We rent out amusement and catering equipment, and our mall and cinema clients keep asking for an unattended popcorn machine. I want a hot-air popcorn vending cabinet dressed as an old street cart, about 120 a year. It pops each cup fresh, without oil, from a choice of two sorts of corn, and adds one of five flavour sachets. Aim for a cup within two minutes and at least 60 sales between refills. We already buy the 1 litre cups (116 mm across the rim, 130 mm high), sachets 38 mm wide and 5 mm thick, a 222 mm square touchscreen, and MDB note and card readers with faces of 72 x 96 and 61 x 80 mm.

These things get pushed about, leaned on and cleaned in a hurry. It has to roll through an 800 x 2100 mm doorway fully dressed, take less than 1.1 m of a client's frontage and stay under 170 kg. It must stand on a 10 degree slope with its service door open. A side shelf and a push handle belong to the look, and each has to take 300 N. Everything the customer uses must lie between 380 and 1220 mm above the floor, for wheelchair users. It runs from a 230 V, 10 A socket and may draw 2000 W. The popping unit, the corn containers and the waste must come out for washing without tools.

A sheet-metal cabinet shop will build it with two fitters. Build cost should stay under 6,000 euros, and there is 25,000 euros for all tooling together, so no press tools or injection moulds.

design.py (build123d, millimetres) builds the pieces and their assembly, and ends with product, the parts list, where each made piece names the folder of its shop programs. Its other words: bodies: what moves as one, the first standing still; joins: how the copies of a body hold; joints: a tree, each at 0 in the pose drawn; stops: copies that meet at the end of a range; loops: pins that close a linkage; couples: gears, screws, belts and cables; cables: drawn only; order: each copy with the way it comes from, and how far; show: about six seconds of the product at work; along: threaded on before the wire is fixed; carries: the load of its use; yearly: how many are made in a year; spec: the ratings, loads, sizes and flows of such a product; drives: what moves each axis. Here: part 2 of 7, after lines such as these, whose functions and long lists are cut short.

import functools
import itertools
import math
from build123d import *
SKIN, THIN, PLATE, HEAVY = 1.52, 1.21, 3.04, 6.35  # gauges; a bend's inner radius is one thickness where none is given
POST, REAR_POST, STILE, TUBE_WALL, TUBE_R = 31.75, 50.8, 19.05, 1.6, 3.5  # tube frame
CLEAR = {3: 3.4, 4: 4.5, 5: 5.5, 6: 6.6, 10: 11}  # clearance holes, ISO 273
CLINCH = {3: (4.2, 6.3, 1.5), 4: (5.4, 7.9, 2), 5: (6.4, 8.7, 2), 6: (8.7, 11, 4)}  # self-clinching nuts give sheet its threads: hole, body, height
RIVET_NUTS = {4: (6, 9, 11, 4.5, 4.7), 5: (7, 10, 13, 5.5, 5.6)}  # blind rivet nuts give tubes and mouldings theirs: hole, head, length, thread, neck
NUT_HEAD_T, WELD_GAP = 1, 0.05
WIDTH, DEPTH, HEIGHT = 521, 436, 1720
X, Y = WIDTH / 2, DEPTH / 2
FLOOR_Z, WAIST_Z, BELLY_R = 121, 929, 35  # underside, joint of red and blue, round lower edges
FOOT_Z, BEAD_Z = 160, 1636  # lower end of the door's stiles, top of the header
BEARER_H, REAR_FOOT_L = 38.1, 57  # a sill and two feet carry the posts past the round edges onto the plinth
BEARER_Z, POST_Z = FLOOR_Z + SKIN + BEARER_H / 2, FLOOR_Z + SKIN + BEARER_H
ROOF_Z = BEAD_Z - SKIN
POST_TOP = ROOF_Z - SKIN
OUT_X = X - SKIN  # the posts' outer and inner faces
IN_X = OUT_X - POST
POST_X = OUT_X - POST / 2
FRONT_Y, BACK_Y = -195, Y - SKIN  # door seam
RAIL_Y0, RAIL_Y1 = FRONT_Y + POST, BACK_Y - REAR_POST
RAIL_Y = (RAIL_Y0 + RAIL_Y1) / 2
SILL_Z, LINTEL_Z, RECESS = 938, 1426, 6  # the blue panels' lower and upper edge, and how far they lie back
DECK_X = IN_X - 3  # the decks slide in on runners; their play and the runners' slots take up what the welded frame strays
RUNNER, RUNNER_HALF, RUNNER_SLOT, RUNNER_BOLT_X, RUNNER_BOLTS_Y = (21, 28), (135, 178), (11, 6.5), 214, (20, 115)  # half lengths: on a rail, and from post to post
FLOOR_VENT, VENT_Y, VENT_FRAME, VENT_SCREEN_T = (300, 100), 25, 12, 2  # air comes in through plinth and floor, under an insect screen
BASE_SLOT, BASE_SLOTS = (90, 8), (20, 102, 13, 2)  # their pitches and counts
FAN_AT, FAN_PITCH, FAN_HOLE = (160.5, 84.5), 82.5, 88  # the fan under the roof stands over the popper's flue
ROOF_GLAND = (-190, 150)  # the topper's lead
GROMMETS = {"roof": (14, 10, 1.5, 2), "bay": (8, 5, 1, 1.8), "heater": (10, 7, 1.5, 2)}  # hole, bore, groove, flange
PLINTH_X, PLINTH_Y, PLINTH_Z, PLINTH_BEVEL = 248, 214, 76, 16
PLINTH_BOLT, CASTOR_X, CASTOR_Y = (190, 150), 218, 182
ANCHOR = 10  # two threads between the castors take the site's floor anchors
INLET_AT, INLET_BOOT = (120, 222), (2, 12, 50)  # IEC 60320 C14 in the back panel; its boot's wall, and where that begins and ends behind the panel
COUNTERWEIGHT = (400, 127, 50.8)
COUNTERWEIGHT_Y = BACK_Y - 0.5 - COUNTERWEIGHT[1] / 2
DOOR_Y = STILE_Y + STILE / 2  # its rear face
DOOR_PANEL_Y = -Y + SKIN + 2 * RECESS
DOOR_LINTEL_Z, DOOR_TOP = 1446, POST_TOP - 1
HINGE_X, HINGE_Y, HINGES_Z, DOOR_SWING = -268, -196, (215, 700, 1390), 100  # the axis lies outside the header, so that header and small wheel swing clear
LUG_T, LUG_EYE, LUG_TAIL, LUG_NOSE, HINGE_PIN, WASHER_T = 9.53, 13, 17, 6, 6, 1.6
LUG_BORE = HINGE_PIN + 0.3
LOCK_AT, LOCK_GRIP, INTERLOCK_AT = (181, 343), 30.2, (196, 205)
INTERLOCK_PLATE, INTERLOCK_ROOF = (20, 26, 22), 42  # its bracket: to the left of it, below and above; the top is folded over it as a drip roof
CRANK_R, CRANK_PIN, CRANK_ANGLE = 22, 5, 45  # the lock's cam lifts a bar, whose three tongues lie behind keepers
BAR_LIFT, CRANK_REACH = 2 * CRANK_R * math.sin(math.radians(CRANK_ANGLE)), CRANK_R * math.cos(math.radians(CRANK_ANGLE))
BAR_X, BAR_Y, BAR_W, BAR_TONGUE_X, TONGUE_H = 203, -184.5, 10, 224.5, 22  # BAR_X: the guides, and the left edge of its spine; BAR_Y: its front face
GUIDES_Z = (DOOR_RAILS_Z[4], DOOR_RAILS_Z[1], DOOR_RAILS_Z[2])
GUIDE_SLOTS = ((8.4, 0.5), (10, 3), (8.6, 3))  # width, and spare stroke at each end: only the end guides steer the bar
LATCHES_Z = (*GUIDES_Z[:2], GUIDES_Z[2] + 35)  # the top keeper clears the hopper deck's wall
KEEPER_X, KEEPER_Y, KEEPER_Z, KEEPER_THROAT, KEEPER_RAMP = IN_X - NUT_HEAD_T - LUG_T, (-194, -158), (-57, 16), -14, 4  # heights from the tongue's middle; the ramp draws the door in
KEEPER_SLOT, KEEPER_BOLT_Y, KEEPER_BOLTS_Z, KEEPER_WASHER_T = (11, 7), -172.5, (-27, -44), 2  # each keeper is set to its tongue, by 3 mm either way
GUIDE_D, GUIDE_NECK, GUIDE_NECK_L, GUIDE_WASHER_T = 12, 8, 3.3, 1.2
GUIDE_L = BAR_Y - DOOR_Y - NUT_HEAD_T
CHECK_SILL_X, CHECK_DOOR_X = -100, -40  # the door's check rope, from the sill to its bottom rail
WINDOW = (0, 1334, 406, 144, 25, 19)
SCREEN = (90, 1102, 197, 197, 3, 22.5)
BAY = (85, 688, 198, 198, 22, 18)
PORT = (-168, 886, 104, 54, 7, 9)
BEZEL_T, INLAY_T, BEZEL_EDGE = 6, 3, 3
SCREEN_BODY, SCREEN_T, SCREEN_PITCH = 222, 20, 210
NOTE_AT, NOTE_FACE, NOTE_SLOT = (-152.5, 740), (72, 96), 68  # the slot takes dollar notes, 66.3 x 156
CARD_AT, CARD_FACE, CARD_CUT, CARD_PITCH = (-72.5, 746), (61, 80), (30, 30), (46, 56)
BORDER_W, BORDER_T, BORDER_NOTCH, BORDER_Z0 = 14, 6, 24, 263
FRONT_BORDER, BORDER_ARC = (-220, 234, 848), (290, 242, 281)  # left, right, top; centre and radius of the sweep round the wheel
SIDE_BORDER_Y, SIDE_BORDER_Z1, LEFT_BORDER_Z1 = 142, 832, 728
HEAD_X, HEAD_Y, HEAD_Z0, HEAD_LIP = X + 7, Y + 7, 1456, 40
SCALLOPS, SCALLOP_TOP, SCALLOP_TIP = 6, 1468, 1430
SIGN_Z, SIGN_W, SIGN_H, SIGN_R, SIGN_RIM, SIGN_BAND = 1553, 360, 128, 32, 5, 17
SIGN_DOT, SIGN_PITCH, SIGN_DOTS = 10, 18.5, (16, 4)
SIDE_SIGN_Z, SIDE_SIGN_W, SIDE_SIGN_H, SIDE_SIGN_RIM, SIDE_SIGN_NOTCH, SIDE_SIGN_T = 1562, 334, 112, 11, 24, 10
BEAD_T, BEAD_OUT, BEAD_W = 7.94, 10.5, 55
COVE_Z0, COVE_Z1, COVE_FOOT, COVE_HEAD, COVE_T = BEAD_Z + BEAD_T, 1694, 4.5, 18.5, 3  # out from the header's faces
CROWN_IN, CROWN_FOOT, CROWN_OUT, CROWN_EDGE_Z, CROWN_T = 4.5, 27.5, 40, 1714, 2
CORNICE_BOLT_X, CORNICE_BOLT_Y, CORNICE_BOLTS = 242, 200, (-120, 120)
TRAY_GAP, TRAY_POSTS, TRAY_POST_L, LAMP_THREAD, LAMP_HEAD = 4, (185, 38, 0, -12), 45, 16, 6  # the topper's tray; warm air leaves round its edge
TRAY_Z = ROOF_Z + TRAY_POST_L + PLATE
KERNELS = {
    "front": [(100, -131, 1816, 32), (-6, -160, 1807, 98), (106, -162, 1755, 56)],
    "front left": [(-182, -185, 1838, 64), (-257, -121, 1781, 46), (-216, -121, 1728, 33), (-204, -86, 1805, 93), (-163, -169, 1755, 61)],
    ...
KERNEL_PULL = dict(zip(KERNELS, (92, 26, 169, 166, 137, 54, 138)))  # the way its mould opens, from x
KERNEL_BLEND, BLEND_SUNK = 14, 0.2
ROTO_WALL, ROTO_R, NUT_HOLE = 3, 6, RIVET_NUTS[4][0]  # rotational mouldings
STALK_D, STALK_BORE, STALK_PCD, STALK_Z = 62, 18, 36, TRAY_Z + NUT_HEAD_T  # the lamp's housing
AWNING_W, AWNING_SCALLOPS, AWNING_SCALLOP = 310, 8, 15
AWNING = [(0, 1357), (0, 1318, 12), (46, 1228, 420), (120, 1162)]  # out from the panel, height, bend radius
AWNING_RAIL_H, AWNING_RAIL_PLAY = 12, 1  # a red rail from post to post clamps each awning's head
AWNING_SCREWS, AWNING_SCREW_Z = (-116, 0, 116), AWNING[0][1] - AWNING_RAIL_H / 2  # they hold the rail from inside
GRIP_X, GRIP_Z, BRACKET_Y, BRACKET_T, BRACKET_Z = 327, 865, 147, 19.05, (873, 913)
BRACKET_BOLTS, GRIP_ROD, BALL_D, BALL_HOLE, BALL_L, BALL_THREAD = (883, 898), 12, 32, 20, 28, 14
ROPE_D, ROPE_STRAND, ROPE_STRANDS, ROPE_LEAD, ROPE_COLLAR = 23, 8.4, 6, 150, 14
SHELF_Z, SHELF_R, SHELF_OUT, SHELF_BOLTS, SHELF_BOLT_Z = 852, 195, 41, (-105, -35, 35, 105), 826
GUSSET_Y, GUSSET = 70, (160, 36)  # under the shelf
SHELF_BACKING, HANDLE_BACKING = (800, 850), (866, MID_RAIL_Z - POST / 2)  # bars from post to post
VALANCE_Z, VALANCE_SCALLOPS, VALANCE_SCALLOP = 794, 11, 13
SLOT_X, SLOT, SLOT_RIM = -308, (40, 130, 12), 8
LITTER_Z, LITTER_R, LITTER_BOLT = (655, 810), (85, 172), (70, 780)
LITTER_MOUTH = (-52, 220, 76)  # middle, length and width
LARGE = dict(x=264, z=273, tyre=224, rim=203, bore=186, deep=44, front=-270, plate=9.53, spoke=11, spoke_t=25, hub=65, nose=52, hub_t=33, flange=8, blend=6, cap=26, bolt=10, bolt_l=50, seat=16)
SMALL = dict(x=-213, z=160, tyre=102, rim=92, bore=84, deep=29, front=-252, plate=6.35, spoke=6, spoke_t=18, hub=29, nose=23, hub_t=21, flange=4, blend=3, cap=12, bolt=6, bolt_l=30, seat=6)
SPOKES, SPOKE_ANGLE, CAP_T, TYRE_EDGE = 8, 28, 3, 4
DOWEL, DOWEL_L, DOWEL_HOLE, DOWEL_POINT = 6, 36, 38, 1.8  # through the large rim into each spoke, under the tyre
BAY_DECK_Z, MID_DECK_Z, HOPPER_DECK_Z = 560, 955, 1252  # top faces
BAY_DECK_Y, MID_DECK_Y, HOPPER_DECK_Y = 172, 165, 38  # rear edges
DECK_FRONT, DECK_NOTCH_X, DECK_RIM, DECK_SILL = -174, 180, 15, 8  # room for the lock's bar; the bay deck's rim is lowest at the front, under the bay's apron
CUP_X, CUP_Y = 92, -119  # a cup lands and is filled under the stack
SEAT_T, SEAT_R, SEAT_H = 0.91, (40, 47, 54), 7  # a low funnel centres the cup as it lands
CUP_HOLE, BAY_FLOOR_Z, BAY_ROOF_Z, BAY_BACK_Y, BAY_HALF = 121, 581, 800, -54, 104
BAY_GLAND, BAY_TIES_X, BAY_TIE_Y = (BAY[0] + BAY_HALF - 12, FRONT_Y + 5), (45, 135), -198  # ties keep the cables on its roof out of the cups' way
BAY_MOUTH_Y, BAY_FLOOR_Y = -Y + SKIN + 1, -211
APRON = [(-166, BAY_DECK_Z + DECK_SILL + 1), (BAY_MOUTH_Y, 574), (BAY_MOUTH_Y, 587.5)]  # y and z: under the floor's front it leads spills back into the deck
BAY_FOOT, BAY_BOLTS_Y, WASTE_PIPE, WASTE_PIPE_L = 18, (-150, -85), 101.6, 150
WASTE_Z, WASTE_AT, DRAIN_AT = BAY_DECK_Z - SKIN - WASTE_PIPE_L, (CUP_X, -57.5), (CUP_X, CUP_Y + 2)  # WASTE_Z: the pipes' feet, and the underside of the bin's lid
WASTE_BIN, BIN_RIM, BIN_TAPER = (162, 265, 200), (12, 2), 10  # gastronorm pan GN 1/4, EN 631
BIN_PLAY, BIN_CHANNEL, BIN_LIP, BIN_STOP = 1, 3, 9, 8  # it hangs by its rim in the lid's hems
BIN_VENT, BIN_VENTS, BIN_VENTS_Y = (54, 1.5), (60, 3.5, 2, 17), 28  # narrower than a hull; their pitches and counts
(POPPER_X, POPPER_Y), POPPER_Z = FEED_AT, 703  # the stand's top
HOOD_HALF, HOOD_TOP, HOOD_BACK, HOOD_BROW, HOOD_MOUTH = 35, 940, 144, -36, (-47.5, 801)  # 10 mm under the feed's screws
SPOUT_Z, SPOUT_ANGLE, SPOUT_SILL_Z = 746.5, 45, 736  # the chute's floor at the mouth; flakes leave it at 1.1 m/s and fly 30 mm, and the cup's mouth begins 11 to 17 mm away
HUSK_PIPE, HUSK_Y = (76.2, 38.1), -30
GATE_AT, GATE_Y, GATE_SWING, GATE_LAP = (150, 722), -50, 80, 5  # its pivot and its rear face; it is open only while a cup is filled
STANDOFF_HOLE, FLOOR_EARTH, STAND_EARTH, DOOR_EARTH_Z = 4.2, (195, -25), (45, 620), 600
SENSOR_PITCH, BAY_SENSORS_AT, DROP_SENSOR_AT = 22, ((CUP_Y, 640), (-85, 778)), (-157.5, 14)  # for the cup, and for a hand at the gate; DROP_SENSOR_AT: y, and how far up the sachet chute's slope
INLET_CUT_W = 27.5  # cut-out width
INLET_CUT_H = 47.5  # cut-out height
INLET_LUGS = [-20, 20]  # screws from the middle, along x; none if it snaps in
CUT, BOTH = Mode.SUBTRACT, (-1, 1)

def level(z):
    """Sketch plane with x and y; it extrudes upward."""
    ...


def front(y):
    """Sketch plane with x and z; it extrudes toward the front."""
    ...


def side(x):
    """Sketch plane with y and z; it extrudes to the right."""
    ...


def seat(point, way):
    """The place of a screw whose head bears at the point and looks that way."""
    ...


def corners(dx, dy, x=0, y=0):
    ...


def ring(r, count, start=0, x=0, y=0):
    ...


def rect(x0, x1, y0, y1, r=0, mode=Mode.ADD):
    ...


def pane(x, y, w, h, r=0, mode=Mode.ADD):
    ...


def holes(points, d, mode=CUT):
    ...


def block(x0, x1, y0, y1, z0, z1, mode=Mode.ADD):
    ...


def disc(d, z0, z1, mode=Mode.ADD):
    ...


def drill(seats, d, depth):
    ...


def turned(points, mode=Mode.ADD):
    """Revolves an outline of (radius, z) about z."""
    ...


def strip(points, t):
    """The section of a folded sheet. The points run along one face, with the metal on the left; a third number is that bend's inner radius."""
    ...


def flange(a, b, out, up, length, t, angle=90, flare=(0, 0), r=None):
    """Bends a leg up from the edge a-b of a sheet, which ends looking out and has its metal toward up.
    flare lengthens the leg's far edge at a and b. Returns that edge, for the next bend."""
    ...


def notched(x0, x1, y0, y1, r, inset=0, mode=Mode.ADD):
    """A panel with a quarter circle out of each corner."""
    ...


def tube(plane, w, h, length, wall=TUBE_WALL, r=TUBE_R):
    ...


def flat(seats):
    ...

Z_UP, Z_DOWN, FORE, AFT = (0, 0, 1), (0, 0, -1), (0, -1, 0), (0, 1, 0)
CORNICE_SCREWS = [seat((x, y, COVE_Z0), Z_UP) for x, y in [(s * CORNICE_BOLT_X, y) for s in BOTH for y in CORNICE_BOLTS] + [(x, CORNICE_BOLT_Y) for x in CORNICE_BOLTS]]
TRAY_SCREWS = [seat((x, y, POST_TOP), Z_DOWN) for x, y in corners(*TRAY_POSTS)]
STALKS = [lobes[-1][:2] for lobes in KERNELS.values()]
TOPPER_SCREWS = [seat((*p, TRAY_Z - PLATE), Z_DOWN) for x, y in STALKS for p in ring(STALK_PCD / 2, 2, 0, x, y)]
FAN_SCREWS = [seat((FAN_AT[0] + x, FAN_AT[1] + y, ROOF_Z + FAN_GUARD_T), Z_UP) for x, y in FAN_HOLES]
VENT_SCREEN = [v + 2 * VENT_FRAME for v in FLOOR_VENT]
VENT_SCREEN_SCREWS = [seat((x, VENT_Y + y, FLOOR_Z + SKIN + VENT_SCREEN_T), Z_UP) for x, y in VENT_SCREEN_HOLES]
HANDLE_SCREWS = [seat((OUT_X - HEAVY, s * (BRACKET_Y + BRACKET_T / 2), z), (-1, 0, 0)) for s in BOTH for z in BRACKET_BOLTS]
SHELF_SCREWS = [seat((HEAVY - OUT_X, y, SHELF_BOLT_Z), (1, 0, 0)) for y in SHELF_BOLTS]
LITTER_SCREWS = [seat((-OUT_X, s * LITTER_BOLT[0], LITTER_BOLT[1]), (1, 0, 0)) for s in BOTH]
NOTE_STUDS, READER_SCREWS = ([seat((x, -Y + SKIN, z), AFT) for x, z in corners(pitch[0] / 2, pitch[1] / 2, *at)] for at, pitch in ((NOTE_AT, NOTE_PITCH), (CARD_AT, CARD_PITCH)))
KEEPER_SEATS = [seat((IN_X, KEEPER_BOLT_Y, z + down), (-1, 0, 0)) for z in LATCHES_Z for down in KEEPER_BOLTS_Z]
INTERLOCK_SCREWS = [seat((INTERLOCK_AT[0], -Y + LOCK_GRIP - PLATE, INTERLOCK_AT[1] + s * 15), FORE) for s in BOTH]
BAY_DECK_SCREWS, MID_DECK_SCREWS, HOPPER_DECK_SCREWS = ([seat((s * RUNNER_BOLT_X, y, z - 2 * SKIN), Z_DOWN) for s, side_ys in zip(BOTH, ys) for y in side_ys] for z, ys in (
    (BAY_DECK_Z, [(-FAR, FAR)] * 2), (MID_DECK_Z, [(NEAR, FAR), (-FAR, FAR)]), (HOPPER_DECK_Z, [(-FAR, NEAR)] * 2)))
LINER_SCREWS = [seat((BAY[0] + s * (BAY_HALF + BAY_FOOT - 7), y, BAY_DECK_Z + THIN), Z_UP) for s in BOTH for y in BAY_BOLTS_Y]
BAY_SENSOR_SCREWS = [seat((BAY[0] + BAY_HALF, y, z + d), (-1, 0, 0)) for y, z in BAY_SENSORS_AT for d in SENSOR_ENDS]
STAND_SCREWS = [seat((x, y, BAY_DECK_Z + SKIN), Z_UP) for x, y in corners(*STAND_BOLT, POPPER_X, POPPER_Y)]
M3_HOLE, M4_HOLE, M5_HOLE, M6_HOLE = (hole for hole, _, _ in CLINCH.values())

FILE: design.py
# ---------------------------------------------------------------- Cabinet: a welded tube frame with steel skins
def make_front_post():
    with BuildPart() as post:
        tube(Plane.XY, POST, POST, POST_TOP - POST_Z)
    return post.part


def make_lock_post():
    """The right front post, with holes for the keepers' rivet nuts."""
    with BuildPart() as post:
        add(make_front_post())
        drill([Pos(-POST_X, -FRONT_Y - POST / 2, -POST_Z) * s for s in KEEPER_SEATS], RIVET_NUTS[5][0], TUBE_WALL + 1)
    return post.part


def make_rear_post():
    with BuildPart() as post:
        tube(Plane.XY, POST, REAR_POST, POST_TOP - POST_Z)
    return post.part


def mitre_bearer(s):
    """Clears the shell's round edge."""
    split(bisect_by=Plane((s * (OUT_X - BEARER_H / 2), 0, 0), z_dir=(s, 0, -1)), keep=Keep.BOTTOM)


def make_front_sill():
    with BuildPart() as sill:
        tube(side(-OUT_X), POST, BEARER_H, 2 * OUT_X)
        for s in BOTH:
            mitre_bearer(s)
        drill([seat((CHECK_SILL_X, 0, BEARER_H / 2), Z_UP)], NUT_HOLE, TUBE_WALL + 1)
    return sill.part


def make_rear_foot():
    with BuildPart() as foot:
        tube(side(OUT_X - REAR_FOOT_L), REAR_POST, BEARER_H, REAR_FOOT_L)
        mitre_bearer(1)
    return foot.part


def make_side_rail():
    length = RAIL_Y1 - RAIL_Y0
    with BuildPart() as part:
        tube(front(length / 2), POST, POST, length)
    return part.part


def runner(half):
    """An angle on the frame's right side, its top at the origin's height.."""
    wide, deep = RUNNER
    with BuildPart() as part:
        extrude(front(half) * strip([(IN_X, -deep), (IN_X, 0), (IN_X - wide, 0)], SKIN), 2 * half, dir=FORE)
        with BuildSketch(), Locations(*[(RUNNER_BOLT_X, s * y) for y in RUNNER_BOLTS_Y for s in BOTH]):
            SlotOverall(*RUNNER_SLOT)
        extrude(amount=-SKIN, mode=CUT)
    return part.part


def make_deck_runner():
    return runner(RUNNER_HALF[0])


def make_hopper_runner():
    return runner(RUNNER_HALF[1])


def make_lower_shell():
    """Both red sides and the floor in one sheet."""
    lip_y = -Y + SKIN + 0.5  # its round edges run on to the door's face
    with BuildPart() as shell:
        extrude(front(BACK_Y) * strip([(-X, WAIST_Z), (-X, FLOOR_Z, BELLY_R - SKIN), (X, FLOOR_Z, BELLY_R - SKIN), (X, WAIST_Z)], SKIN), BACK_Y - lip_y, dir=FORE)
        block(-X, X, lip_y, FRONT_Y, FOOT_Z - 1, WAIST_Z, CUT)
        with BuildSketch(level(FLOOR_Z)):
            pane(0, VENT_Y, *FLOOR_VENT, 10)
            holes(corners(*PLINTH_BOLT), CLEAR[6], Mode.ADD)
            holes([FLOOR_EARTH, *flat(VENT_SCREEN_SCREWS)], M4_HOLE, Mode.ADD)
        extrude(amount=SKIN, mode=CUT)
        drill(HANDLE_SCREWS, CLEAR[6], HEAVY + SKIN)
        drill(SHELF_SCREWS, CLEAR[5], HEAVY + SKIN)
        drill(LITTER_SCREWS, CLEAR[4], SKIN)
    return shell.part


def backing(x, heights, seats, d):
    with BuildPart() as bar:
        with BuildSketch(side(x)):
            rect(RAIL_Y0, RAIL_Y1, *heights)
        extrude(amount=HEAVY)
        drill(seats, CLEAR[d], HEAVY)
    return bar.part


def make_shelf_backing():
    return backing(-OUT_X, SHELF_BACKING, SHELF_SCREWS, 5)


def make_handle_backing():
    return backing(OUT_X - HEAVY, HANDLE_BACKING, HANDLE_SCREWS, 6)


def make_counterweight():
    with BuildPart() as bar:
        Box(*COUNTERWEIGHT)
        drill([seat((s * PLINTH_BOLT[0], PLINTH_BOLT[1] - COUNTERWEIGHT_Y, COUNTERWEIGHT[2] / 2), Z_UP) for s in BOTH], CLEAR[6], COUNTERWEIGHT[2])
    return bar.part


def make_back_panel():
    with BuildPart() as panel:
        with BuildSketch(front(Y)) as outline:
            rect(-X, X, FLOOR_Z, WAIST_Z)
            fillet(outline.vertices().group_by(Axis.Y)[0], BELLY_R)
            pane(*INLET_AT, INLET_CUT_W + 0.1, INLET_CUT_H + 0.1, 1.5, CUT)  # cut-out of the C14 inlet
            holes([(INLET_AT[0] + x, INLET_AT[1]) for x in INLET_LUGS], M3_HOLE)
        extrude(amount=SKIN)
    return panel.part


def make_upper_back_panel():
    """It meets the lower one in a seam at the waist."""
    with BuildPart() as panel:
        with BuildSketch(front(Y)):
            rect(-X, X, WAIST_Z + WELD_GAP, POST_TOP)
        extrude(amount=SKIN)
    return panel.part


def make_side_panel():
    with BuildPart() as panel:
        with BuildSketch(side(-SKIN)):
            rect(RAIL_Y0 - RAIL_Y + WELD_GAP, RAIL_Y1 - RAIL_Y - WELD_GAP, SILL_Z, LINTEL_Z - WELD_GAP)
            holes([(y, AWNING_SCREW_Z) for y in AWNING_SCREWS], CLEAR[4])
        extrude(amount=SKIN)
    return panel.part


def make_roof():
    with BuildPart() as roof:
        with BuildSketch(level(POST_TOP)):
            rect(-OUT_X, OUT_X, FRONT_Y, BACK_Y)
            rect(-IN_X + 1, IN_X - 1, FRONT_Y, FRONT_Y + 8, mode=CUT)
            rect(-IN_X + 4, IN_X - 4, FRONT_Y + 2 * SKIN, FRONT_Y + 8)
            holes([FAN_AT], FAN_HOLE)
            holes([ROOF_GLAND], GROMMETS["roof"][0])
            holes(flat(CORNICE_SCREWS), M4_HOLE)
            holes(flat(FAN_SCREWS + TRAY_SCREWS), CLEAR[4])
        extrude(amount=SKIN)
        flange((-IN_X + 4, FRONT_Y + 2 * SKIN, ROOF_Z), (IN_X - 4, FRONT_Y + 2 * SKIN, ROOF_Z), FORE, Z_DOWN, 18, SKIN)
    return roof.part


def make_plinth():
    setback = 2 * PLATE * math.tan(math.pi / 8)  # of a 45 degree bend
    top_x, top_y = PLINTH_X - PLINTH_BEVEL - setback, PLINTH_Y - PLINTH_BEVEL - setback
    slope = PLINTH_BEVEL * math.sqrt(2) - 2 * setback
    with BuildPart() as plinth:
        with BuildSketch(level(FLOOR_Z - PLATE)):
            rect(-top_x, top_x, -top_y, top_y)
            pane(0, VENT_Y, *VENT_SCREEN, 4, CUT)
            holes(corners(*PLINTH_BOLT), M6_HOLE)
            holes([FLOOR_EARTH], 14)
        extrude(amount=PLATE)
        for s in BOTH:  # each side falls in a bevel and a skirt; the mitres are welded shut
            for a, b, out in (((s * top_x, -top_y + 0.3), (s * top_x, top_y - 0.3), (s, 0, 0)), ((-top_x + 0.3, s * top_y), (top_x - 0.3, s * top_y), (0, s, 0))):
                edge = flange((*a, FLOOR_Z), (*b, FLOOR_Z), out, Z_DOWN, slope, PLATE, 45, (PLINTH_BEVEL - 1.5,) * 2)
                flange(*edge, FLOOR_Z - PLINTH_BEVEL - setback - PLINTH_Z, PLATE, 45)
    return plinth.part


def make_base_plate():
    with BuildPart() as plate:
        with BuildSketch(level(PLINTH_Z)):
            pane(0, 0, 2 * (PLINTH_X - PLATE - WELD_GAP), 2 * (PLINTH_Y - PLATE - WELD_GAP), 4)
            holes(corners(CASTOR_X, CASTOR_Y), CLEAR[10])
            holes([(s * CASTOR_X, 0) for s in BOTH], ANCHOR)
            with Locations((0, VENT_Y)), GridLocations(*BASE_SLOTS):
                SlotOverall(*BASE_SLOT, rotation=90, mode=CUT)
        extrude(amount=HEAVY)
    return plate.part


# ---------------------------------------------------------------- Door
def make_door_stile():
    with BuildPart() as stile:
        tube(Plane.XY, POST, STILE, DOOR_TOP - FOOT_Z)
        drill([seat((POST / 2, 0, DOOR_EARTH_Z - FOOT_Z), (1, 0, 0))], NUT_HOLE, TUBE_WALL + 1)
    return stile.part


def make_door_rail():
    with BuildPart() as part:
        tube(side(-IN_X), STILE, STILE, 2 * IN_X)
        drill([seat((CHECK_DOOR_X, STILE / 2, 0), AFT)], NUT_HOLE, TUBE_WALL + 1)  # the bottom rail takes the check rope here
        drill([seat((BAR_X, STILE / 2, 0), AFT)], RIVET_NUTS[5][0], TUBE_WALL + 1)  # three rails take a guide of the lock's bar
    return part.part


def make_door_skin():
    edge = X - 2 * SKIN
    with BuildPart() as skin:
        with BuildSketch(front(-Y + SKIN)) as face:
            rect(-edge, edge, FLOOR_Z + 0.5, WAIST_Z)
            fillet(face.vertices().group_by(Axis.Y)[0], BELLY_R - 2 * SKIN)
            for opening in (BAY, PORT):
                pane(*opening[:5], CUT)
            pane(*NOTE_AT, NOTE_FACE[0] + 1, NOTE_FACE[1] + 1, 4.5, CUT)
            pane(*CARD_AT, CARD_CUT[0] + 1, CARD_CUT[1] + 1, 1, CUT)
            with BuildSketch(mode=Mode.PRIVATE) as lock_hole:  # 19 mm cam lock with two flats
                Circle(19.2 / 2)
                Rectangle(20, 16.2, mode=Mode.INTERSECT)
            with Locations(LOCK_AT):
                add(lock_hole.sketch, mode=CUT)
        extrude(amount=SKIN)
        for s in BOTH:
            flange((s * edge, -Y, FOOT_Z), (s * edge, -Y, WAIST_Z), (s, 0, 0), AFT, DOOR_Y + Y - 2 * SKIN, SKIN)
        drill(READER_SCREWS, CLEAR[4], SKIN)
    return skin.part


def make_front_panel():
    with BuildPart() as panel:
        with BuildSketch(front(DOOR_PANEL_Y + SKIN)):
            rect(-IN_X + WELD_GAP, IN_X - WELD_GAP, SILL_Z, DOOR_LINTEL_Z - WELD_GAP)
            for opening in (WINDOW, SCREEN):
                pane(*opening[:5], CUT)
            holes(corners(SCREEN_PITCH / 2, SCREEN_PITCH / 2, *SCREEN[:2]), M4_HOLE)
        extrude(amount=SKIN)
    return panel.part


def lug(foot):
    """Half a hinge. Its nose meets the cabinet's side as the check rope comes taut."""
    nose = math.atan2(LUG_NOSE, -X - HINGE_X) + math.radians(DOOR_SWING)
    reach = math.hypot(LUG_NOSE, -X - HINGE_X)
    with BuildPart() as part:
        with BuildSketch():
            Circle(LUG_EYE / 2)
            Polygon((foot, -4), (2, 0), (-4, -5), (foot - 4, -LUG_TAIL), (foot, -LUG_TAIL), align=None)
            Polygon((0, 0), (-1, LUG_EYE / 2 - 0.2), (reach * math.cos(nose), reach * math.sin(nose)), (-LUG_EYE / 2 + 0.1, 0), align=None)
            Circle(LUG_BORE / 2, mode=CUT)
        extrude(amount=LUG_T)
    return part.part


def make_hinge_lug():
    return lug(-X - HINGE_X)


def make_upper_hinge_lug():
    return lug(-OUT_X - HINGE_X)


def make_lock_keeper():
    """A hook: a tongue of the lock's bar slides down its ramp and lies behind it.."""
    (y0, y1), (z0, z1) = KEEPER_Y, KEEPER_Z
    with BuildPart() as keeper:
        with BuildSketch(side(KEEPER_X)):
            Polygon((y0, z0), (y1, z0), (y1, KEEPER_THROAT), (BAR_Y, KEEPER_THROAT), (BAR_Y, 0), (BAR_Y - KEEPER_RAMP, z1), (y0, z1), align=None)
            with Locations(*[(KEEPER_BOLT_Y, z) for z in KEEPER_BOLTS_Z]):
                SlotOverall(*KEEPER_SLOT, mode=CUT)
        extrude(amount=LUG_T)
    return keeper.part

def make_lock_bar():
    """Drawn down, which is locked."""
    pin_z, pad, right = LOCK_AT[1] - BAR_LIFT / 2, BAR_W, BAR_X + BAR_W
    with BuildPart() as bar:
        with BuildSketch(front(BAR_Y + PLATE)):
            rect(BAR_X, right, LATCHES_Z[0], LATCHES_Z[-1])
            rect(BAR_X - 14, right, LATCHES_Z[0], pin_z + pad)
            for z in LATCHES_Z:
                rect(BAR_X, BAR_TONGUE_X, z - TONGUE_H / 2, z + TONGUE_H / 2, 3)
            for z, (wide, spare) in zip(GUIDES_Z, GUIDE_SLOTS):
                rect(BAR_X - pad, right, z - BAR_LIFT - spare - pad, z + spare + pad)
                with Locations((BAR_X, z - BAR_LIFT / 2)):
                    SlotOverall(BAR_LIFT + GUIDE_NECK + 2 * spare, wide, rotation=90, mode=CUT)
            with Locations((LOCK_AT[0] + (CRANK_R + CRANK_REACH) / 2, pin_z)):
                SlotCenterToCenter(CRANK_R - CRANK_REACH + 2, CRANK_PIN + 0.3, mode=CUT)
        extrude(amount=PLATE)
    return bar.part


def bar_guide_outline():
    r, neck, top = GUIDE_D / 2, GUIDE_NECK / 2, GUIDE_L + GUIDE_NECK_L
    return [(0, 0), (r, 0), (r, GUIDE_L), (neck, GUIDE_L), (neck, top - 0.3), (neck - 0.3, top), (0, top)]


def make_bar_guide():
    with BuildPart() as guide:
        turned(bar_guide_outline())
        disc(CLEAR[5], 0, GUIDE_L + GUIDE_NECK_L, CUT)
    return guide.part


def make_interlock_bracket():
    (x, z), (left, below, above), y = INTERLOCK_AT, INTERLOCK_PLATE, -Y + LOCK_GRIP
    with BuildPart() as bracket:
        with BuildSketch(front(y)):
            rect(x - left, IN_X, z - below, z + above)
            holes([INTERLOCK_AT], 11)
        extrude(amount=PLATE)
        flange((x - left, y - PLATE, z + above), (IN_X, y - PLATE, z + above), Z_UP, AFT, INTERLOCK_ROOF, PLATE)
        drill(INTERLOCK_SCREWS, CLEAR[3], PLATE)
    return bracket.part


# ---------------------------------------------------------------- Bezels, borders and signs: acrylic, on 0.5 mm of silicone that isn't drawn
def bezel(opening, t, inset, relief=()):
    _, _, w, h, r, wide = opening
    with BuildPart() as part:
        with BuildSketch():
            RectangleRounded(w + 2 * (wide - inset), h + 2 * (wide - inset), (r + wide if r > 5 else 8) - inset)
            RectangleRounded(w + 2 * inset, h + 2 * inset, r + inset, mode=CUT)
            if relief:
                holes(relief, CLINCH[4][1] + 1)
        extrude(amount=t)
    return part.part


def make_window_bezel():
    return bezel(WINDOW, BEZEL_T, 0)


def make_window_inlay():
    return bezel(WINDOW, INLAY_T, BEZEL_EDGE)


def make_screen_bezel():
    return bezel(SCREEN, BEZEL_T, 0, corners(SCREEN_PITCH / 2, SCREEN_PITCH / 2))


def make_screen_inlay():
    return bezel(SCREEN, INLAY_T, BEZEL_EDGE)


def make_bay_bezel():
    return bezel(BAY, BEZEL_T, 0)


def make_bay_inlay():
    return bezel(BAY, INLAY_T, BEZEL_EDGE)


def make_port_bezel():
    return bezel(PORT, BEZEL_T, 0)


def make_port_inlay():
    return bezel(PORT, INLAY_T, BEZEL_EDGE / 2)


def make_window_pane():
    with BuildPart() as glass:
        with BuildSketch():
            RectangleRounded(WINDOW[2] + 24, WINDOW[3] + 24, WINDOW[4])
        extrude(amount=INLAY_T)
    return glass.part


def make_front_border():
    x0, x1, z1 = FRONT_BORDER
    with BuildPart() as border:
        for inset, mode in ((0, Mode.ADD), (BORDER_W, CUT)):
            with BuildSketch(front(-Y)):
                notched(x0, x1, BORDER_Z0, z1, BORDER_NOTCH, inset)
                holes([BORDER_ARC[:2]], 2 * (BORDER_ARC[2] + inset))
            extrude(amount=BORDER_T, mode=mode)
    return border.part


def side_border(top):
    with BuildPart() as border:
        with BuildSketch():
            for inset, mode in ((0, Mode.ADD), (BORDER_W, CUT)):
                notched(-SIDE_BORDER_Y, SIDE_BORDER_Y, BORDER_Z0, SIDE_BORDER_Z1, BORDER_NOTCH, inset, mode)
            rect(-Y, Y, top, WAIST_Z, mode=CUT)
        extrude(amount=BORDER_T)
    return border.part


def make_right_border():
    return side_border(SIDE_BORDER_Z1 + 1)


def make_left_border():
    """It ends at the litter bin."""
    return side_border(LEFT_BORDER_Z1)


def sign_layer(inset, t, inner=0, dots=()):
    with BuildPart() as layer:
        with BuildSketch():
            RectangleRounded(SIGN_W - 2 * inset, SIGN_H - 2 * inset, SIGN_R - inset)
            if inner:
                RectangleRounded(SIGN_W - 2 * inner, SIGN_H - 2 * inner, max(SIGN_R - inner, 19), mode=CUT)
            if dots:
                holes(dots, SIGN_DOT)
        extrude(amount=t)
    return layer.part


def make_sign_rim():
    return sign_layer(0, SIDE_SIGN_T, SIGN_RIM)


def make_sign_face():
    """Opal, lit from behind."""
    return sign_layer(SIGN_RIM + 0.3, BEZEL_T)


def make_sign_band():
    """The opal face shines through its holes like a row of bulbs."""
    dx, dz = (v / 2 - SIGN_RIM - SIGN_BAND / 2 for v in (SIGN_W, SIGN_H))
    rows = [[(k - (n - 1) / 2) * SIGN_PITCH for k in range(n)] for n in SIGN_DOTS]
    dots = [(x, s * dz) for x in rows[0] for s in BOTH] + [(s * dx, z) for z in rows[1] for s in BOTH] + corners(dx - 9, dz - 5)
    return sign_layer(SIGN_RIM + 0.3, INLAY_T, SIGN_RIM + SIGN_BAND, dots)


def side_sign(inset, t, inner=0):
    with BuildPart() as layer:
        with BuildSketch():
            size = (-SIDE_SIGN_W / 2, SIDE_SIGN_W / 2, -SIDE_SIGN_H / 2, SIDE_SIGN_H / 2, SIDE_SIGN_NOTCH)
            notched(*size, inset)
            if inner:
                notched(*size, inner, CUT)
        extrude(amount=t)
    return layer.part


def make_side_sign_rim():
    return side_sign(0, SIDE_SIGN_T, SIDE_SIGN_RIM)


def make_side_sign_face():
    return side_sign(SIDE_SIGN_RIM + 0.3, BEZEL_T)


# ---------------------------------------------------------------- Header and cornice
def scalloped_header(top, lit):
    """Drawn at the front. lit: a window for the sign's light; else screw holes in its top flange."""
    edge, pitch, bend_z = HEAD_X - 2 * SKIN, 2 * (HEAD_X - 2 * SKIN) / SCALLOPS, top - 2 * SKIN
    with BuildPart() as header:
        with BuildSketch(front(-HEAD_Y + SKIN)):
            with BuildLine():
                Polyline((edge, SCALLOP_TOP), (edge, bend_z), (-edge, bend_z), (-edge, SCALLOP_TOP))
                for k in range(SCALLOPS):
                    x = -edge + k * pitch
                    ThreePointArc((x, SCALLOP_TOP), (x + pitch / 2, SCALLOP_TIP), (x + pitch, SCALLOP_TOP))
            make_face()
            if lit:
                pane(0, SIGN_Z, SIGN_W - 30, SIGN_H - 30, SIGN_R - 15, CUT)
        extrude(amount=SKIN)
        for s in BOTH:
            flange((s * edge, -HEAD_Y, SCALLOP_TOP), (s * edge, -HEAD_Y, bend_z - 2), (s, 0, 0), AFT, HEAD_Y + DOOR_Y - 2 * SKIN, SKIN)
        half = edge - 2 if lit else CORNICE_BOLT_X - 18
        flange((-half, -HEAD_Y, bend_z), (half, -HEAD_Y, bend_z), Z_UP, AFT, (HEAD_Y + DOOR_Y if lit else HEAD_LIP) - 2 * SKIN, SKIN)
        if not lit:
            drill([seat((x, -CORNICE_BOLT_Y, top), Z_UP) for x in CORNICE_BOLTS], CLEAR[4], SKIN)
    return header.part


def make_front_header():
    return scalloped_header(DOOR_TOP + SKIN, True)


def make_rear_header():
    return scalloped_header(BEAD_Z, False)


def make_side_header():
    """Drawn at the right. Its lower edge turns in to the top rail."""
    with BuildPart() as header:
        section = strip([(OUT_X + 1.5, HEAD_Z0), (HEAD_X, SCALLOP_TOP), (HEAD_X, BEAD_Z), (HEAD_X - HEAD_LIP, BEAD_Z)], SKIN)
        extrude(front(-FRONT_Y) * section, -2 * FRONT_Y, dir=FORE)
        with BuildSketch(side(HEAD_X - SKIN)):
            pane(0, SIDE_SIGN_Z, SIDE_SIGN_W - 90, SIDE_SIGN_H - 46, 10)  # the sign's light
        extrude(amount=SKIN, mode=CUT)
        drill(CORNICE_SCREWS, CLEAR[4], BEAD_T + SKIN)
    return header.part


def make_cornice_bead():
    """A flat ring: its edge is the gold bead, and the coves are bonded onto it."""
    w, h = 2 * (HEAD_X + BEAD_OUT), 2 * (HEAD_Y + BEAD_OUT)
    with BuildPart() as bead:
        with BuildSketch(level(BEAD_Z)):
            RectangleRounded(w, h, 2)
            RectangleRounded(w - 2 * BEAD_W, h - 2 * BEAD_W, 10, mode=CUT)
        extrude(amount=BEAD_T)
        drill(CORNICE_SCREWS, CLEAR[4], BEAD_T)
    return bead.part


def cove_section():
    """Out from the header's face, and height."""
    with BuildSketch(mode=Mode.PRIVATE) as section:
        with BuildLine():
            SagittaArc((COVE_FOOT, COVE_Z0), (COVE_HEAD, COVE_Z1), 3.5)
            Polyline((COVE_HEAD, COVE_Z1), (CROWN_IN, COVE_Z1), (CROWN_IN, COVE_Z1 - COVE_T), (COVE_HEAD - 2 * COVE_T, COVE_Z1 - COVE_T))
            SagittaArc((COVE_FOOT - COVE_T, COVE_Z0 + COVE_T), (COVE_HEAD - 2 * COVE_T, COVE_Z1 - COVE_T), 3)
            Polyline((COVE_FOOT - COVE_T, COVE_Z0 + COVE_T), (COVE_FOOT - 14, COVE_Z0 + COVE_T), (COVE_FOOT - 14, COVE_Z0), (COVE_FOOT, COVE_Z0))
        make_face()
    return section.sketch


def crown_section():
    with BuildSketch(mode=Mode.PRIVATE) as section:
        Polygon((CROWN_IN, COVE_Z1), (CROWN_FOOT, COVE_Z1), (CROWN_OUT, CROWN_EDGE_Z), (CROWN_IN, HEIGHT), align=None)
        offset(amount=-CROWN_T, kind=Kind.INTERSECTION, mode=CUT)
    return section.sketch


def moulding(section, half):
    """An aluminium extrusion along x, its outer side toward +y, mitred at both ends."""
    with BuildPart() as part:
        extrude(Plane.YZ * section, half + 50, both=True)
        with BuildSketch(level(BEAD_Z)):
            Polygon((-half + 20, -20), (half - 20, -20), (half + 45, 45), (-half - 45, 45), align=None)
        extrude(amount=HEIGHT - BEAD_Z + 1, mode=Mode.INTERSECT)
    return part.part


def make_long_cove():
    return moulding(cove_section(), HEAD_X)


def make_short_cove():
    return moulding(cove_section(), HEAD_Y)


def make_long_crown():
    return moulding(crown_section(), HEAD_X)


def make_short_crown():
    return moulding(crown_section(), HEAD_Y)


def make_topper_tray():
    with BuildPart() as tray:
        with BuildSketch(level(TRAY_Z - PLATE)):
            RectangleRounded(2 * (HEAD_X + CROWN_IN - TRAY_GAP), 2 * (HEAD_Y + CROWN_IN - TRAY_GAP), 4)
            holes(STALKS, LAMP_THREAD)
            holes(corners(*TRAY_POSTS), M4_HOLE)
            holes(flat(TOPPER_SCREWS), CLEAR[4])
        extrude(amount=PLATE)
    return tray.part


def kernel_lobes(name):
    x0, y0, _, _ = KERNELS[name][-1]
    return [(x - x0, y - y0, z - STALK_Z, r) for x, y, z, r in KERNELS[name]]


def blend(a, b, inset):
    """The ring that rounds the crease between two lobes."""
    run, ra, rb = math.dist(a[:3], b[:3]), a[3] + KERNEL_BLEND - BLEND_SUNK, b[3] + KERNEL_BLEND - BLEND_SUNK
    x = (run ** 2 + ra ** 2 - rb ** 2) / (2 * run)
    ball, r = Vector(math.sqrt(ra ** 2 - x ** 2), 0, x), KERNEL_BLEND + inset
    to_a, to_b = (-ball).normalized(), (Vector(0, 0, run) - ball).normalized()
    arc = Edge.make_three_point_arc(ball + to_a * r, ball + (to_a + to_b).normalized() * r, ball + to_b * r)
    section = Face(Wire([arc, *Wire.make_polygon([arc @ 1, (0, 0, run), (0, 0, 0), arc @ 0], close=False).edges()]))
    return seat(a[:3], Vector(b[:3]) - Vector(a[:3])) * Solid.revolve(section, 360, Axis.Z)


def kernel_form(name, inset=0):
    """A cluster of lobes on a stalk; the origin is under the stalk."""
    lobes = kernel_lobes(name)
    with BuildPart() as form:
        disc(STALK_D - 2 * inset, inset, lobes[-1][2])
        fillet(form.edges().sort_by(Axis.Z)[0], ROTO_R - inset)
        for *centre, r in lobes[::-1]:
            with Locations(Plane(centre, x_dir=Z_DOWN, z_dir=ring(1, 1, KERNEL_PULL[name])[0])):
                Sphere(r - inset)
        for a, b in itertools.combinations(lobes, 2):
            if math.dist(a[:3], b[:3]) < a[3] + b[3] - 2 * ROTO_WALL:
                add(blend(a, b, inset))
    return form.part


def kernel(name):
    """Hollow and translucent; its lamp stands in the stalk."""
    outside, inside = kernel_form(name), kernel_form(name, ROTO_WALL)
    with BuildPart() as part:
        add(outside)
        add(inside, mode=CUT)
        disc(STALK_BORE, 0, ROTO_WALL + 1, CUT)
        drill([seat((x, y, 0), Z_DOWN) for x, y in ring(STALK_PCD / 2, 2)], NUT_HOLE, ROTO_WALL + 1)
    return part.part


def make_front_kernel():
    return kernel("front")


def make_front_left_kernel():
    return kernel("front left")


def make_front_right_kernel():
    return kernel("front right")


def make_top_right_kernel():
    return kernel("top right")


def make_top_left_kernel():
    return kernel("top left")


def make_rear_left_kernel():
    return kernel("rear left")


def make_rear_right_kernel():
    return kernel("rear right")


# ---------------------------------------------------------------- Awnings, handle and shelf
def scallop_cutter(pitch, depth):
    """What is cut away round one scallop whose tip lies at the origin, 1 above the blank's edge."""
    with BuildSketch(mode=Mode.PRIVATE) as cutter:
        with BuildLine():
            ThreePointArc((-pitch / 2, depth), (0, 0), (pitch / 2, depth))
            Polyline((pitch / 2, depth), (pitch / 2 + 2, depth - 8), (pitch / 2 + 2, -3), (-pitch / 2 - 2, -3), (-pitch / 2 - 2, depth - 8), (-pitch / 2, depth))
        make_face()
    return cutter.sketch


def make_awning():
    knee, tip = Vector(AWNING[2][0], 0, AWNING[2][1]), Vector(AWNING[3][0], 0, AWNING[3][1])
    fall, pitch = (tip - knee).normalized(), AWNING_W / AWNING_SCALLOPS
    hem = Plane(tip - fall, x_dir=AFT, z_dir=Vector(AFT).cross(-fall))
    with BuildPart() as awning:
        extrude(front(AWNING_W / 2) * strip(AWNING, SKIN), AWNING_W, dir=FORE)
        for k in range(AWNING_SCALLOPS):
            extrude(hem * Pos((k + 0.5) * pitch - AWNING_W / 2, 0) * scallop_cutter(pitch, AWNING_SCALLOP), 5, both=True, mode=CUT)
        drill([seat((SKIN, y, AWNING_SCREW_Z), (1, 0, 0)) for y in AWNING_SCREWS], CLEAR[4], SKIN)
    return awning.part


def make_awning_rail():
    with BuildPart() as rail:
        with BuildSketch(side(SKIN)):
            pane(0, AWNING_SCREW_Z, RAIL_Y1 - RAIL_Y0 - 2 * AWNING_RAIL_PLAY, AWNING_RAIL_H)
            holes([(y, AWNING_SCREW_Z) for y in AWNING_SCREWS], 4)
        extrude(amount=HEAVY)
    return rail.part


def make_handle_bracket():
    z0, z1 = BRACKET_Z
    with BuildPart() as bracket:
        with BuildSketch(front(BRACKET_T / 2)):
            with BuildLine():
                Line((X, z0), (X, z1))
                ThreePointArc((X, z1), (X + 42, z1 - 8), (GRIP_X + 9, GRIP_Z + 9))
                ThreePointArc((GRIP_X + 9, GRIP_Z + 9), (GRIP_X + 9, GRIP_Z - 9), (GRIP_X - 9, GRIP_Z - 9))
                ThreePointArc((GRIP_X - 9, GRIP_Z - 9), (X + 30, z0 - 1), (X, z0))
            make_face()
            holes([(GRIP_X, GRIP_Z)], GRIP_ROD + 0.5)
        extrude(amount=BRACKET_T)
        drill([seat((X, 0, z), (-1, 0, 0)) for z in BRACKET_BOLTS], 6, 17)
    return bracket.part


def make_handle_rope():
    """A sleeve of twisted strands on the handle's steel rod."""
    half = BRACKET_Y - ROPE_COLLAR
    with BuildSketch(level(-half)) as lay:
        Circle((ROPE_D - ROPE_STRAND) / 2 + 1)
        holes(ring((ROPE_D - ROPE_STRAND) / 2, ROPE_STRANDS), ROPE_STRAND, Mode.ADD)
    with BuildPart() as rope:
        add(Solid.extrude_linear_with_rotation(lay.sketch.face(), (0, 0, -half), (0, 0, 2 * half), 360 * 2 * half / ROPE_LEAD))
        r = ROPE_D / 2
        for s in BOTH:  # whipped ends
            turned([(0, s * half), (r + 1, s * half), (r + 2, s * (half + 2)), (r + 2, s * (half + 5)), (r, s * (half + 7)), (r + 2, s * (half + 9)), (r + 2, s * (half + 12)), (r + 1, s * BRACKET_Y), (0, s * BRACKET_Y)])
        disc(GRIP_ROD + 0.5, -BRACKET_Y, BRACKET_Y, CUT)
    return rope.part


def make_handle_ball():
    with BuildPart() as ball:
        with Locations((0, 0, BALL_L - BALL_D / 2)):
            Sphere(BALL_D / 2)
        disc(BALL_D, -BALL_D, 0, CUT)
        disc(GRIP_ROD, 0, BALL_HOLE, CUT)
    return ball.part


def make_shelf():
    wall = -X - 2 * PLATE
    with BuildPart() as shelf:
        with BuildSketch(level(SHELF_Z - PLATE)):
            holes([(-X - SHELF_OUT, 0)], 2 * SHELF_R, Mode.ADD)
            rect(-X - SHELF_OUT, 0, -Y, Y, mode=CUT)
            rect(-X - SHELF_OUT, -X - 0.5, -SHELF_R, SHELF_R)
            rect(wall - 3, -X, -SHELF_BOLTS[-1] - 24, SHELF_BOLTS[-1] + 24, mode=CUT)
            rect(wall - 3, wall, -SHELF_BOLTS[-1] - 20, SHELF_BOLTS[-1] + 20)
            pane(SLOT_X, 0, *SLOT, CUT)
        extrude(amount=PLATE)
        flange((wall, -SHELF_BOLTS[-1] - 20, SHELF_Z), (wall, SHELF_BOLTS[-1] + 20, SHELF_Z), (1, 0, 0), Z_DOWN, 34, PLATE)
        drill(SHELF_SCREWS, M5_HOLE, HEAVY + SKIN + PLATE)
    return shelf.part


def make_shelf_gusset():
    (long, deep), x, z, relief = GUSSET, -X - PLATE, SHELF_Z - PLATE, 5
    with BuildPart() as gusset:
        with BuildSketch(front(PLATE / 2)):
            Polygon((x, z - deep), (x, z - relief), (x - relief, z), (x - long, z), (x - long, z - 6), (x - long / 3, z - deep), align=None)
        extrude(amount=PLATE)
    return gusset.part


def make_shelf_valance():
    centre, straight, r = -X - SHELF_OUT, SHELF_OUT - 0.5, SHELF_R + THIN
    pitch = (2 * straight + math.pi * r) / VALANCE_SCALLOPS
    with BuildPart() as valance:
        with BuildSketch(level(VALANCE_Z - 1)):
            holes([(centre, 0)], 2 * r, Mode.ADD)
            holes([(centre, 0)], 2 * SHELF_R)
            rect(centre, 0, -Y, Y, mode=CUT)
            for s in BOTH:
                rect(centre, centre + straight, s * SHELF_R, s * r)
        extrude(amount=SHELF_Z - VALANCE_Z + 1)
        for k in range(VALANCE_SCALLOPS):
            run = (k + 0.5) * pitch - straight
            turn = min(max(run / r, 0), math.pi)
            out, along = Vector(-math.sin(turn), math.cos(turn)), Vector(-math.cos(turn), -math.sin(turn))
            tip = Plane(Vector(centre, 0, VALANCE_Z) + out * r + along * (run - turn * r), x_dir=along, z_dir=out)
            extrude(tip * scallop_cutter(pitch - 0.4, VALANCE_SCALLOP), 8, both=True, mode=CUT)
    return valance.part


def make_slot_rim():
    with BuildPart() as rim:
        with BuildSketch():
            RectangleRounded(SLOT[0] + 2 * SLOT_RIM, SLOT[1] + 2 * SLOT_RIM, SLOT[2] + SLOT_RIM)
            RectangleRounded(*SLOT, mode=CUT)
        extrude(amount=INLAY_T)
    return rim.part


def litter_form(inset):
    (z0, z1), (r0, r1) = LITTER_Z, LITTER_R
    lean = math.atan2(r1 - r0, z1 - z0)
    with BuildPart() as form:
        turned([(0, z0 + inset), *[(r0 + (z - z0) * math.tan(lean) - inset / math.cos(lean), z) for z in (z0 + inset, z1 - inset)], (0, z1 - inset)])
        block(-inset, r1, -r1, r1, z0, z1, CUT)
        fillet(form.edges(), ROTO_R - inset)
    return form.part


def make_litter_bin():
    """The half cone under the shelf's slot; two thumb screws hold it from inside the cabinet. Its edges are rounded"""
    outside, inside = litter_form(0), litter_form(ROTO_WALL)
    with BuildPart() as bin_:
        add(outside)
        add(inside, mode=CUT)
        with BuildSketch(level(LITTER_Z[1])), Locations((LITTER_MOUTH[0], 0)):
            SlotOverall(*LITTER_MOUTH[1:], rotation=90)
        extrude(amount=-ROTO_WALL - 1, mode=CUT)
        drill([seat((0, s * LITTER_BOLT[0], LITTER_BOLT[1]), (1, 0, 0)) for s in BOTH], NUT_HOLE, ROTO_WALL + 1)
    return bin_.part


# ---------------------------------------------------------------- Ornamental wheels, drawn about z
def hoop(outer, inner, deep):
    with BuildPart() as part:
        disc(2 * outer, 0, deep)
        disc(2 * inner, 0, deep, CUT)
    return part.part


def tyre(w):
    with BuildPart() as part:
        add(hoop(w["tyre"], w["rim"] + 0.1, w["deep"]))
        fillet(part.edges().group_by(Axis.Z)[-1].sort_by(SortBy.LENGTH)[-1], TYRE_EDGE)
    return part.part


def spokes(w):
    with BuildPart() as star:
        with BuildSketch() as outline:
            Circle(w["hub"])
            with PolarLocations(w["bore"] / 2, SPOKES):
                Rectangle(w["bore"] + 4, w["spoke"])
            fillet([v for v in outline.vertices() if abs(math.hypot(v.X, v.Y) - w["hub"]) < 0.01 and abs(v.Y) > 0.01], 3.5)
            Circle(w["bore"] - 0.1, mode=Mode.INTERSECT)
            Circle(CLEAR[w["bolt"]] / 2, mode=CUT)
        extrude(amount=w["spoke_t"])
    return star.part


def hub(w):
    with BuildPart() as part:
        with BuildSketch(Plane.XZ) as outline:
            Polygon((0, 0), (w["hub"], 0), (w["hub"], w["flange"]), (w["nose"] + 2, w["flange"]), (w["nose"], w["hub_t"]), (0, w["hub_t"]), align=None)
            fillet(outline.vertices().group_by(Axis.Y)[-1].sort_by(Axis.X)[-1], w["flange"])
            fillet(outline.vertices().group_by(Axis.Y)[1].sort_by(Axis.X)[0], w["blend"])
        revolve(axis=Axis.Z)
        disc(2 * w["cap"] + 0.4, w["hub_t"] - CAP_T, w["hub_t"], CUT)
        disc(2 * w["bolt"], w["seat"], w["hub_t"], CUT)
        disc(CLEAR[w["bolt"]], 0, w["hub_t"], CUT)
    return part.part


def cap(w):
    with BuildPart() as part:
        disc(2 * w["cap"], 0, CAP_T)
    return part.part


def make_large_tyre():
    return tyre(LARGE)


def make_small_tyre():
    return tyre(SMALL)


def dowel_seats(behind_spokes):
    """On the large rim's outside, in line with the spokes."""
    return [seat((a * LARGE["rim"], b * LARGE["rim"], behind_spokes + LARGE["spoke_t"] / 2), (a, b, 0)) for a, b in ring(1, SPOKES)]


def make_large_rim():
    with BuildPart() as rim:
        add(hoop(LARGE["rim"], LARGE["bore"], LARGE["deep"] - 2))
        drill(dowel_seats(LARGE["plate"] + LARGE["front"] + LARGE["deep"] + Y), DOWEL, DOWEL_L)
    return rim.part


def make_small_rim():
    return hoop(SMALL["rim"], SMALL["bore"], SMALL["deep"] - 2)


def make_large_spokes():
    with BuildPart() as hole:
        turned([(0, 0), (DOWEL / 2, 0), (DOWEL / 2, -DOWEL_HOLE), (0, -DOWEL_HOLE - DOWEL_POINT)])
    with BuildPart() as star:
        add(spokes(LARGE))
        with Locations(*dowel_seats(0)):
            add(hole.part, mode=CUT)
    return star.part


def make_small_spokes():
    return spokes(SMALL)


def make_large_hub():
    return hub(LARGE)


def make_small_hub():
    return hub(SMALL)


def make_large_hub_cap():
    return cap(LARGE)


def make_small_hub_cap():
    return cap(SMALL)


def make_large_wheel_plate():
    return hoop(LARGE["hub"], LARGE["bolt"] / 2, LARGE["plate"])


def make_small_wheel_plate():
    return hoop(SMALL["hub"], SMALL["bolt"] / 2, SMALL["plate"])


# ---------------------------------------------------------------- Decks, cup bay and waste
def make_bay_deck():
    """A tray, its corners welded shut: what is spilt in the bay runs down the waste pipe. The weld in the corners isn't drawn"""
    z0, edge, y0, y1 = BAY_DECK_Z - SKIN, DECK_X - 2 * SKIN, DECK_FRONT + 2 * SKIN, BAY_DECK_Y - 2 * SKIN
    with BuildPart() as deck:
        with BuildSketch(level(z0)):
            rect(-edge, edge, y0, y1)
            pane(*DRAIN_AT, WASTE_PIPE - 6, WASTE_PIPE - 6, 4, CUT)
            pane(POPPER_X, HUSK_Y, *[v + 2 * WELD_GAP for v in HUSK_PIPE], TUBE_R, CUT)
            holes(flat(LINER_SCREWS + STAND_SCREWS), M4_HOLE)
            holes(flat(BAY_DECK_SCREWS), M5_HOLE)
        extrude(amount=SKIN)
        for s in BOTH:
            flange((s * edge, y0 + 0.3, z0), (s * edge, y1 - 0.3, z0), (s, 0, 0), Z_UP, DECK_RIM - SKIN, SKIN)
        for y, out, high in ((y0, FORE, DECK_SILL), (y1, AFT, DECK_RIM)):
            flange((0.3 - edge, y, z0), (edge - 0.3, y, z0), out, Z_UP, high - SKIN, SKIN)
            block(-edge - SKIN + 0.3, edge + SKIN - 0.3, y + out[1] * SKIN, y + out[1] * 2 * SKIN, z0 + 2 * SKIN, BAY_DECK_Z + high)  # closed corners
    return deck.part


def make_bay_apron():
    """Welded between the liner's walls.."""
    with BuildPart() as apron:
        extrude(side(BAY[0] - BAY_HALF) * strip(APRON[::-1], THIN), 2 * BAY_HALF, dir=(1, 0, 0))
    return apron.part


def make_waste_pipe():
    with BuildPart() as pipe:
        tube(Plane.XY, WASTE_PIPE, WASTE_PIPE, WASTE_PIPE_L, TUBE_WALL)
    return pipe.part


def make_bin_lid():
    """Welded to the feet of both pipes. The bin slides into its hems, up to the stop at the back; the clearing air leaves by its slots."""
    (x, y), (wide, long, _) = WASTE_AT, WASTE_BIN
    half, y0, y1, top = wide / 2 + BIN_PLAY, y - long / 2, y + long / 2, WASTE_Z + THIN
    with BuildPart() as lid:
        with BuildSketch(level(WASTE_Z)):
            rect(x - half, x + half, y0, y1)
            pane(*DRAIN_AT, *[WASTE_PIPE + 2 * WELD_GAP] * 2, TUBE_R, CUT)
            pane(POPPER_X, HUSK_Y, *[v + 2 * WELD_GAP for v in HUSK_PIPE], TUBE_R, CUT)
            with Locations((x, BIN_VENTS_Y)), GridLocations(*BIN_VENTS):
                SlotOverall(*BIN_VENT, mode=CUT)
        extrude(amount=THIN)
        for s in BOTH:
            flange((x + s * half, y0, top), (x + s * half, y1 - 2, top), (s, 0, 0), Z_DOWN, BIN_LIP, THIN, 180, r=BIN_CHANNEL / 2)
        flange((x - half + 2 * BIN_LIP, y1, top), (x + half - 2 * BIN_LIP, y1, top), AFT, Z_DOWN, BIN_STOP, THIN)
    return lid.part


def make_bay_liner():
    x0, x1, z0 = BAY[0] - BAY_HALF, BAY[0] + BAY_HALF, BAY_DECK_Z + 2 * THIN
    with BuildPart() as liner:
        extrude(level(z0) * strip([(x0, BAY_MOUTH_Y), (x0, BAY_BACK_Y), (x1, BAY_BACK_Y), (x1, BAY_MOUTH_Y)], THIN), BAY_ROOF_Z - z0, dir=Z_UP)
        for x, s in ((x0, -1), (x1, 1)):
            flange((x, BAY_BOLTS_Y[0] - 12, z0), (x, BAY_BOLTS_Y[1] + 10, z0), Z_DOWN, (s, 0, 0), BAY_FOOT - THIN, THIN)
        with BuildSketch(front(BAY_BACK_Y + THIN)):  # the popcorn comes through here
            rect(POPPER_X - HOOD_HALF, POPPER_X + HOOD_HALF, SPOUT_SILL_Z, BAY_ROOF_Z + 10, 3)
        extrude(amount=THIN, mode=CUT)
        block(-X, X, -Y, DECK_FRONT + 5, BAY_DECK_Z, APRON[0][1], CUT)  # clear of the deck's sill
        drill(LINER_SCREWS, CLEAR[4], THIN)
        drill(BAY_SENSOR_SCREWS, CLEAR[3], THIN)
        drill([seat((x1, *at), (-1, 0, 0)) for at in BAY_SENSORS_AT], 9, THIN)
    return liner.part

def make_bay_roof():
    """Its hole guides the falling cup; the gate shuts against its rear edge."""
    with BuildPart() as roof:
        with BuildSketch(level(BAY_ROOF_Z)):
            rect(BAY[0] - BAY_HALF - 4, BAY[0] + BAY_HALF + 2, BAY_MOUTH_Y, GATE_Y + 1, 2)
            holes([(CUP_X, CUP_Y)], CUP_HOLE + 4)
            holes([BAY_GLAND], GROMMETS["bay"][0])  # the light's lead
        extrude(amount=THIN)
    return roof.part


def make_bay_floor():
    """Lifts out; crumbs and spilt drinks fall through its slots."""
    x0, x1 = BAY[0] - BAY_HALF + 1, BAY[0] + BAY_HALF - 1
    with BuildPart() as floor:
        extrude(front(BAY_BACK_Y - 3) * strip([(x1, BAY_DECK_Z), (x1, BAY_FLOOR_Z), (x0, BAY_FLOOR_Z), (x0, BAY_DECK_Z)], THIN), BAY_BACK_Y - 3 - BAY_FLOOR_Y, dir=FORE)
        with BuildSketch(level(BAY_FLOOR_Z)):
            with Locations(DRAIN_AT), GridLocations(14, 0, 7, 1):
                SlotOverall(90, 9, rotation=90)
        extrude(amount=-THIN, mode=CUT)
        with BuildSketch(side(x0)):  # its legs clear the apron
            (y0, z0), (y1, z1), _ = APRON
            Polygon((y1, BAY_DECK_Z), (y0 + 3, BAY_DECK_Z), (y0 + 3, z0 + 1.5), (y1, z1 + 1.8), align=None)
        extrude(amount=x1 - x0, mode=CUT)
    return floor.part


def seat_outline():
    bore, foot, rim = SEAT_R
    return [(bore, 0), (foot, 0, 2), (rim, SEAT_H)]


def make_cup_seat():
    with BuildPart() as part:
        revolve(Plane.XZ * strip(seat_outline(), SEAT_T), Axis.Z)
    return part.part
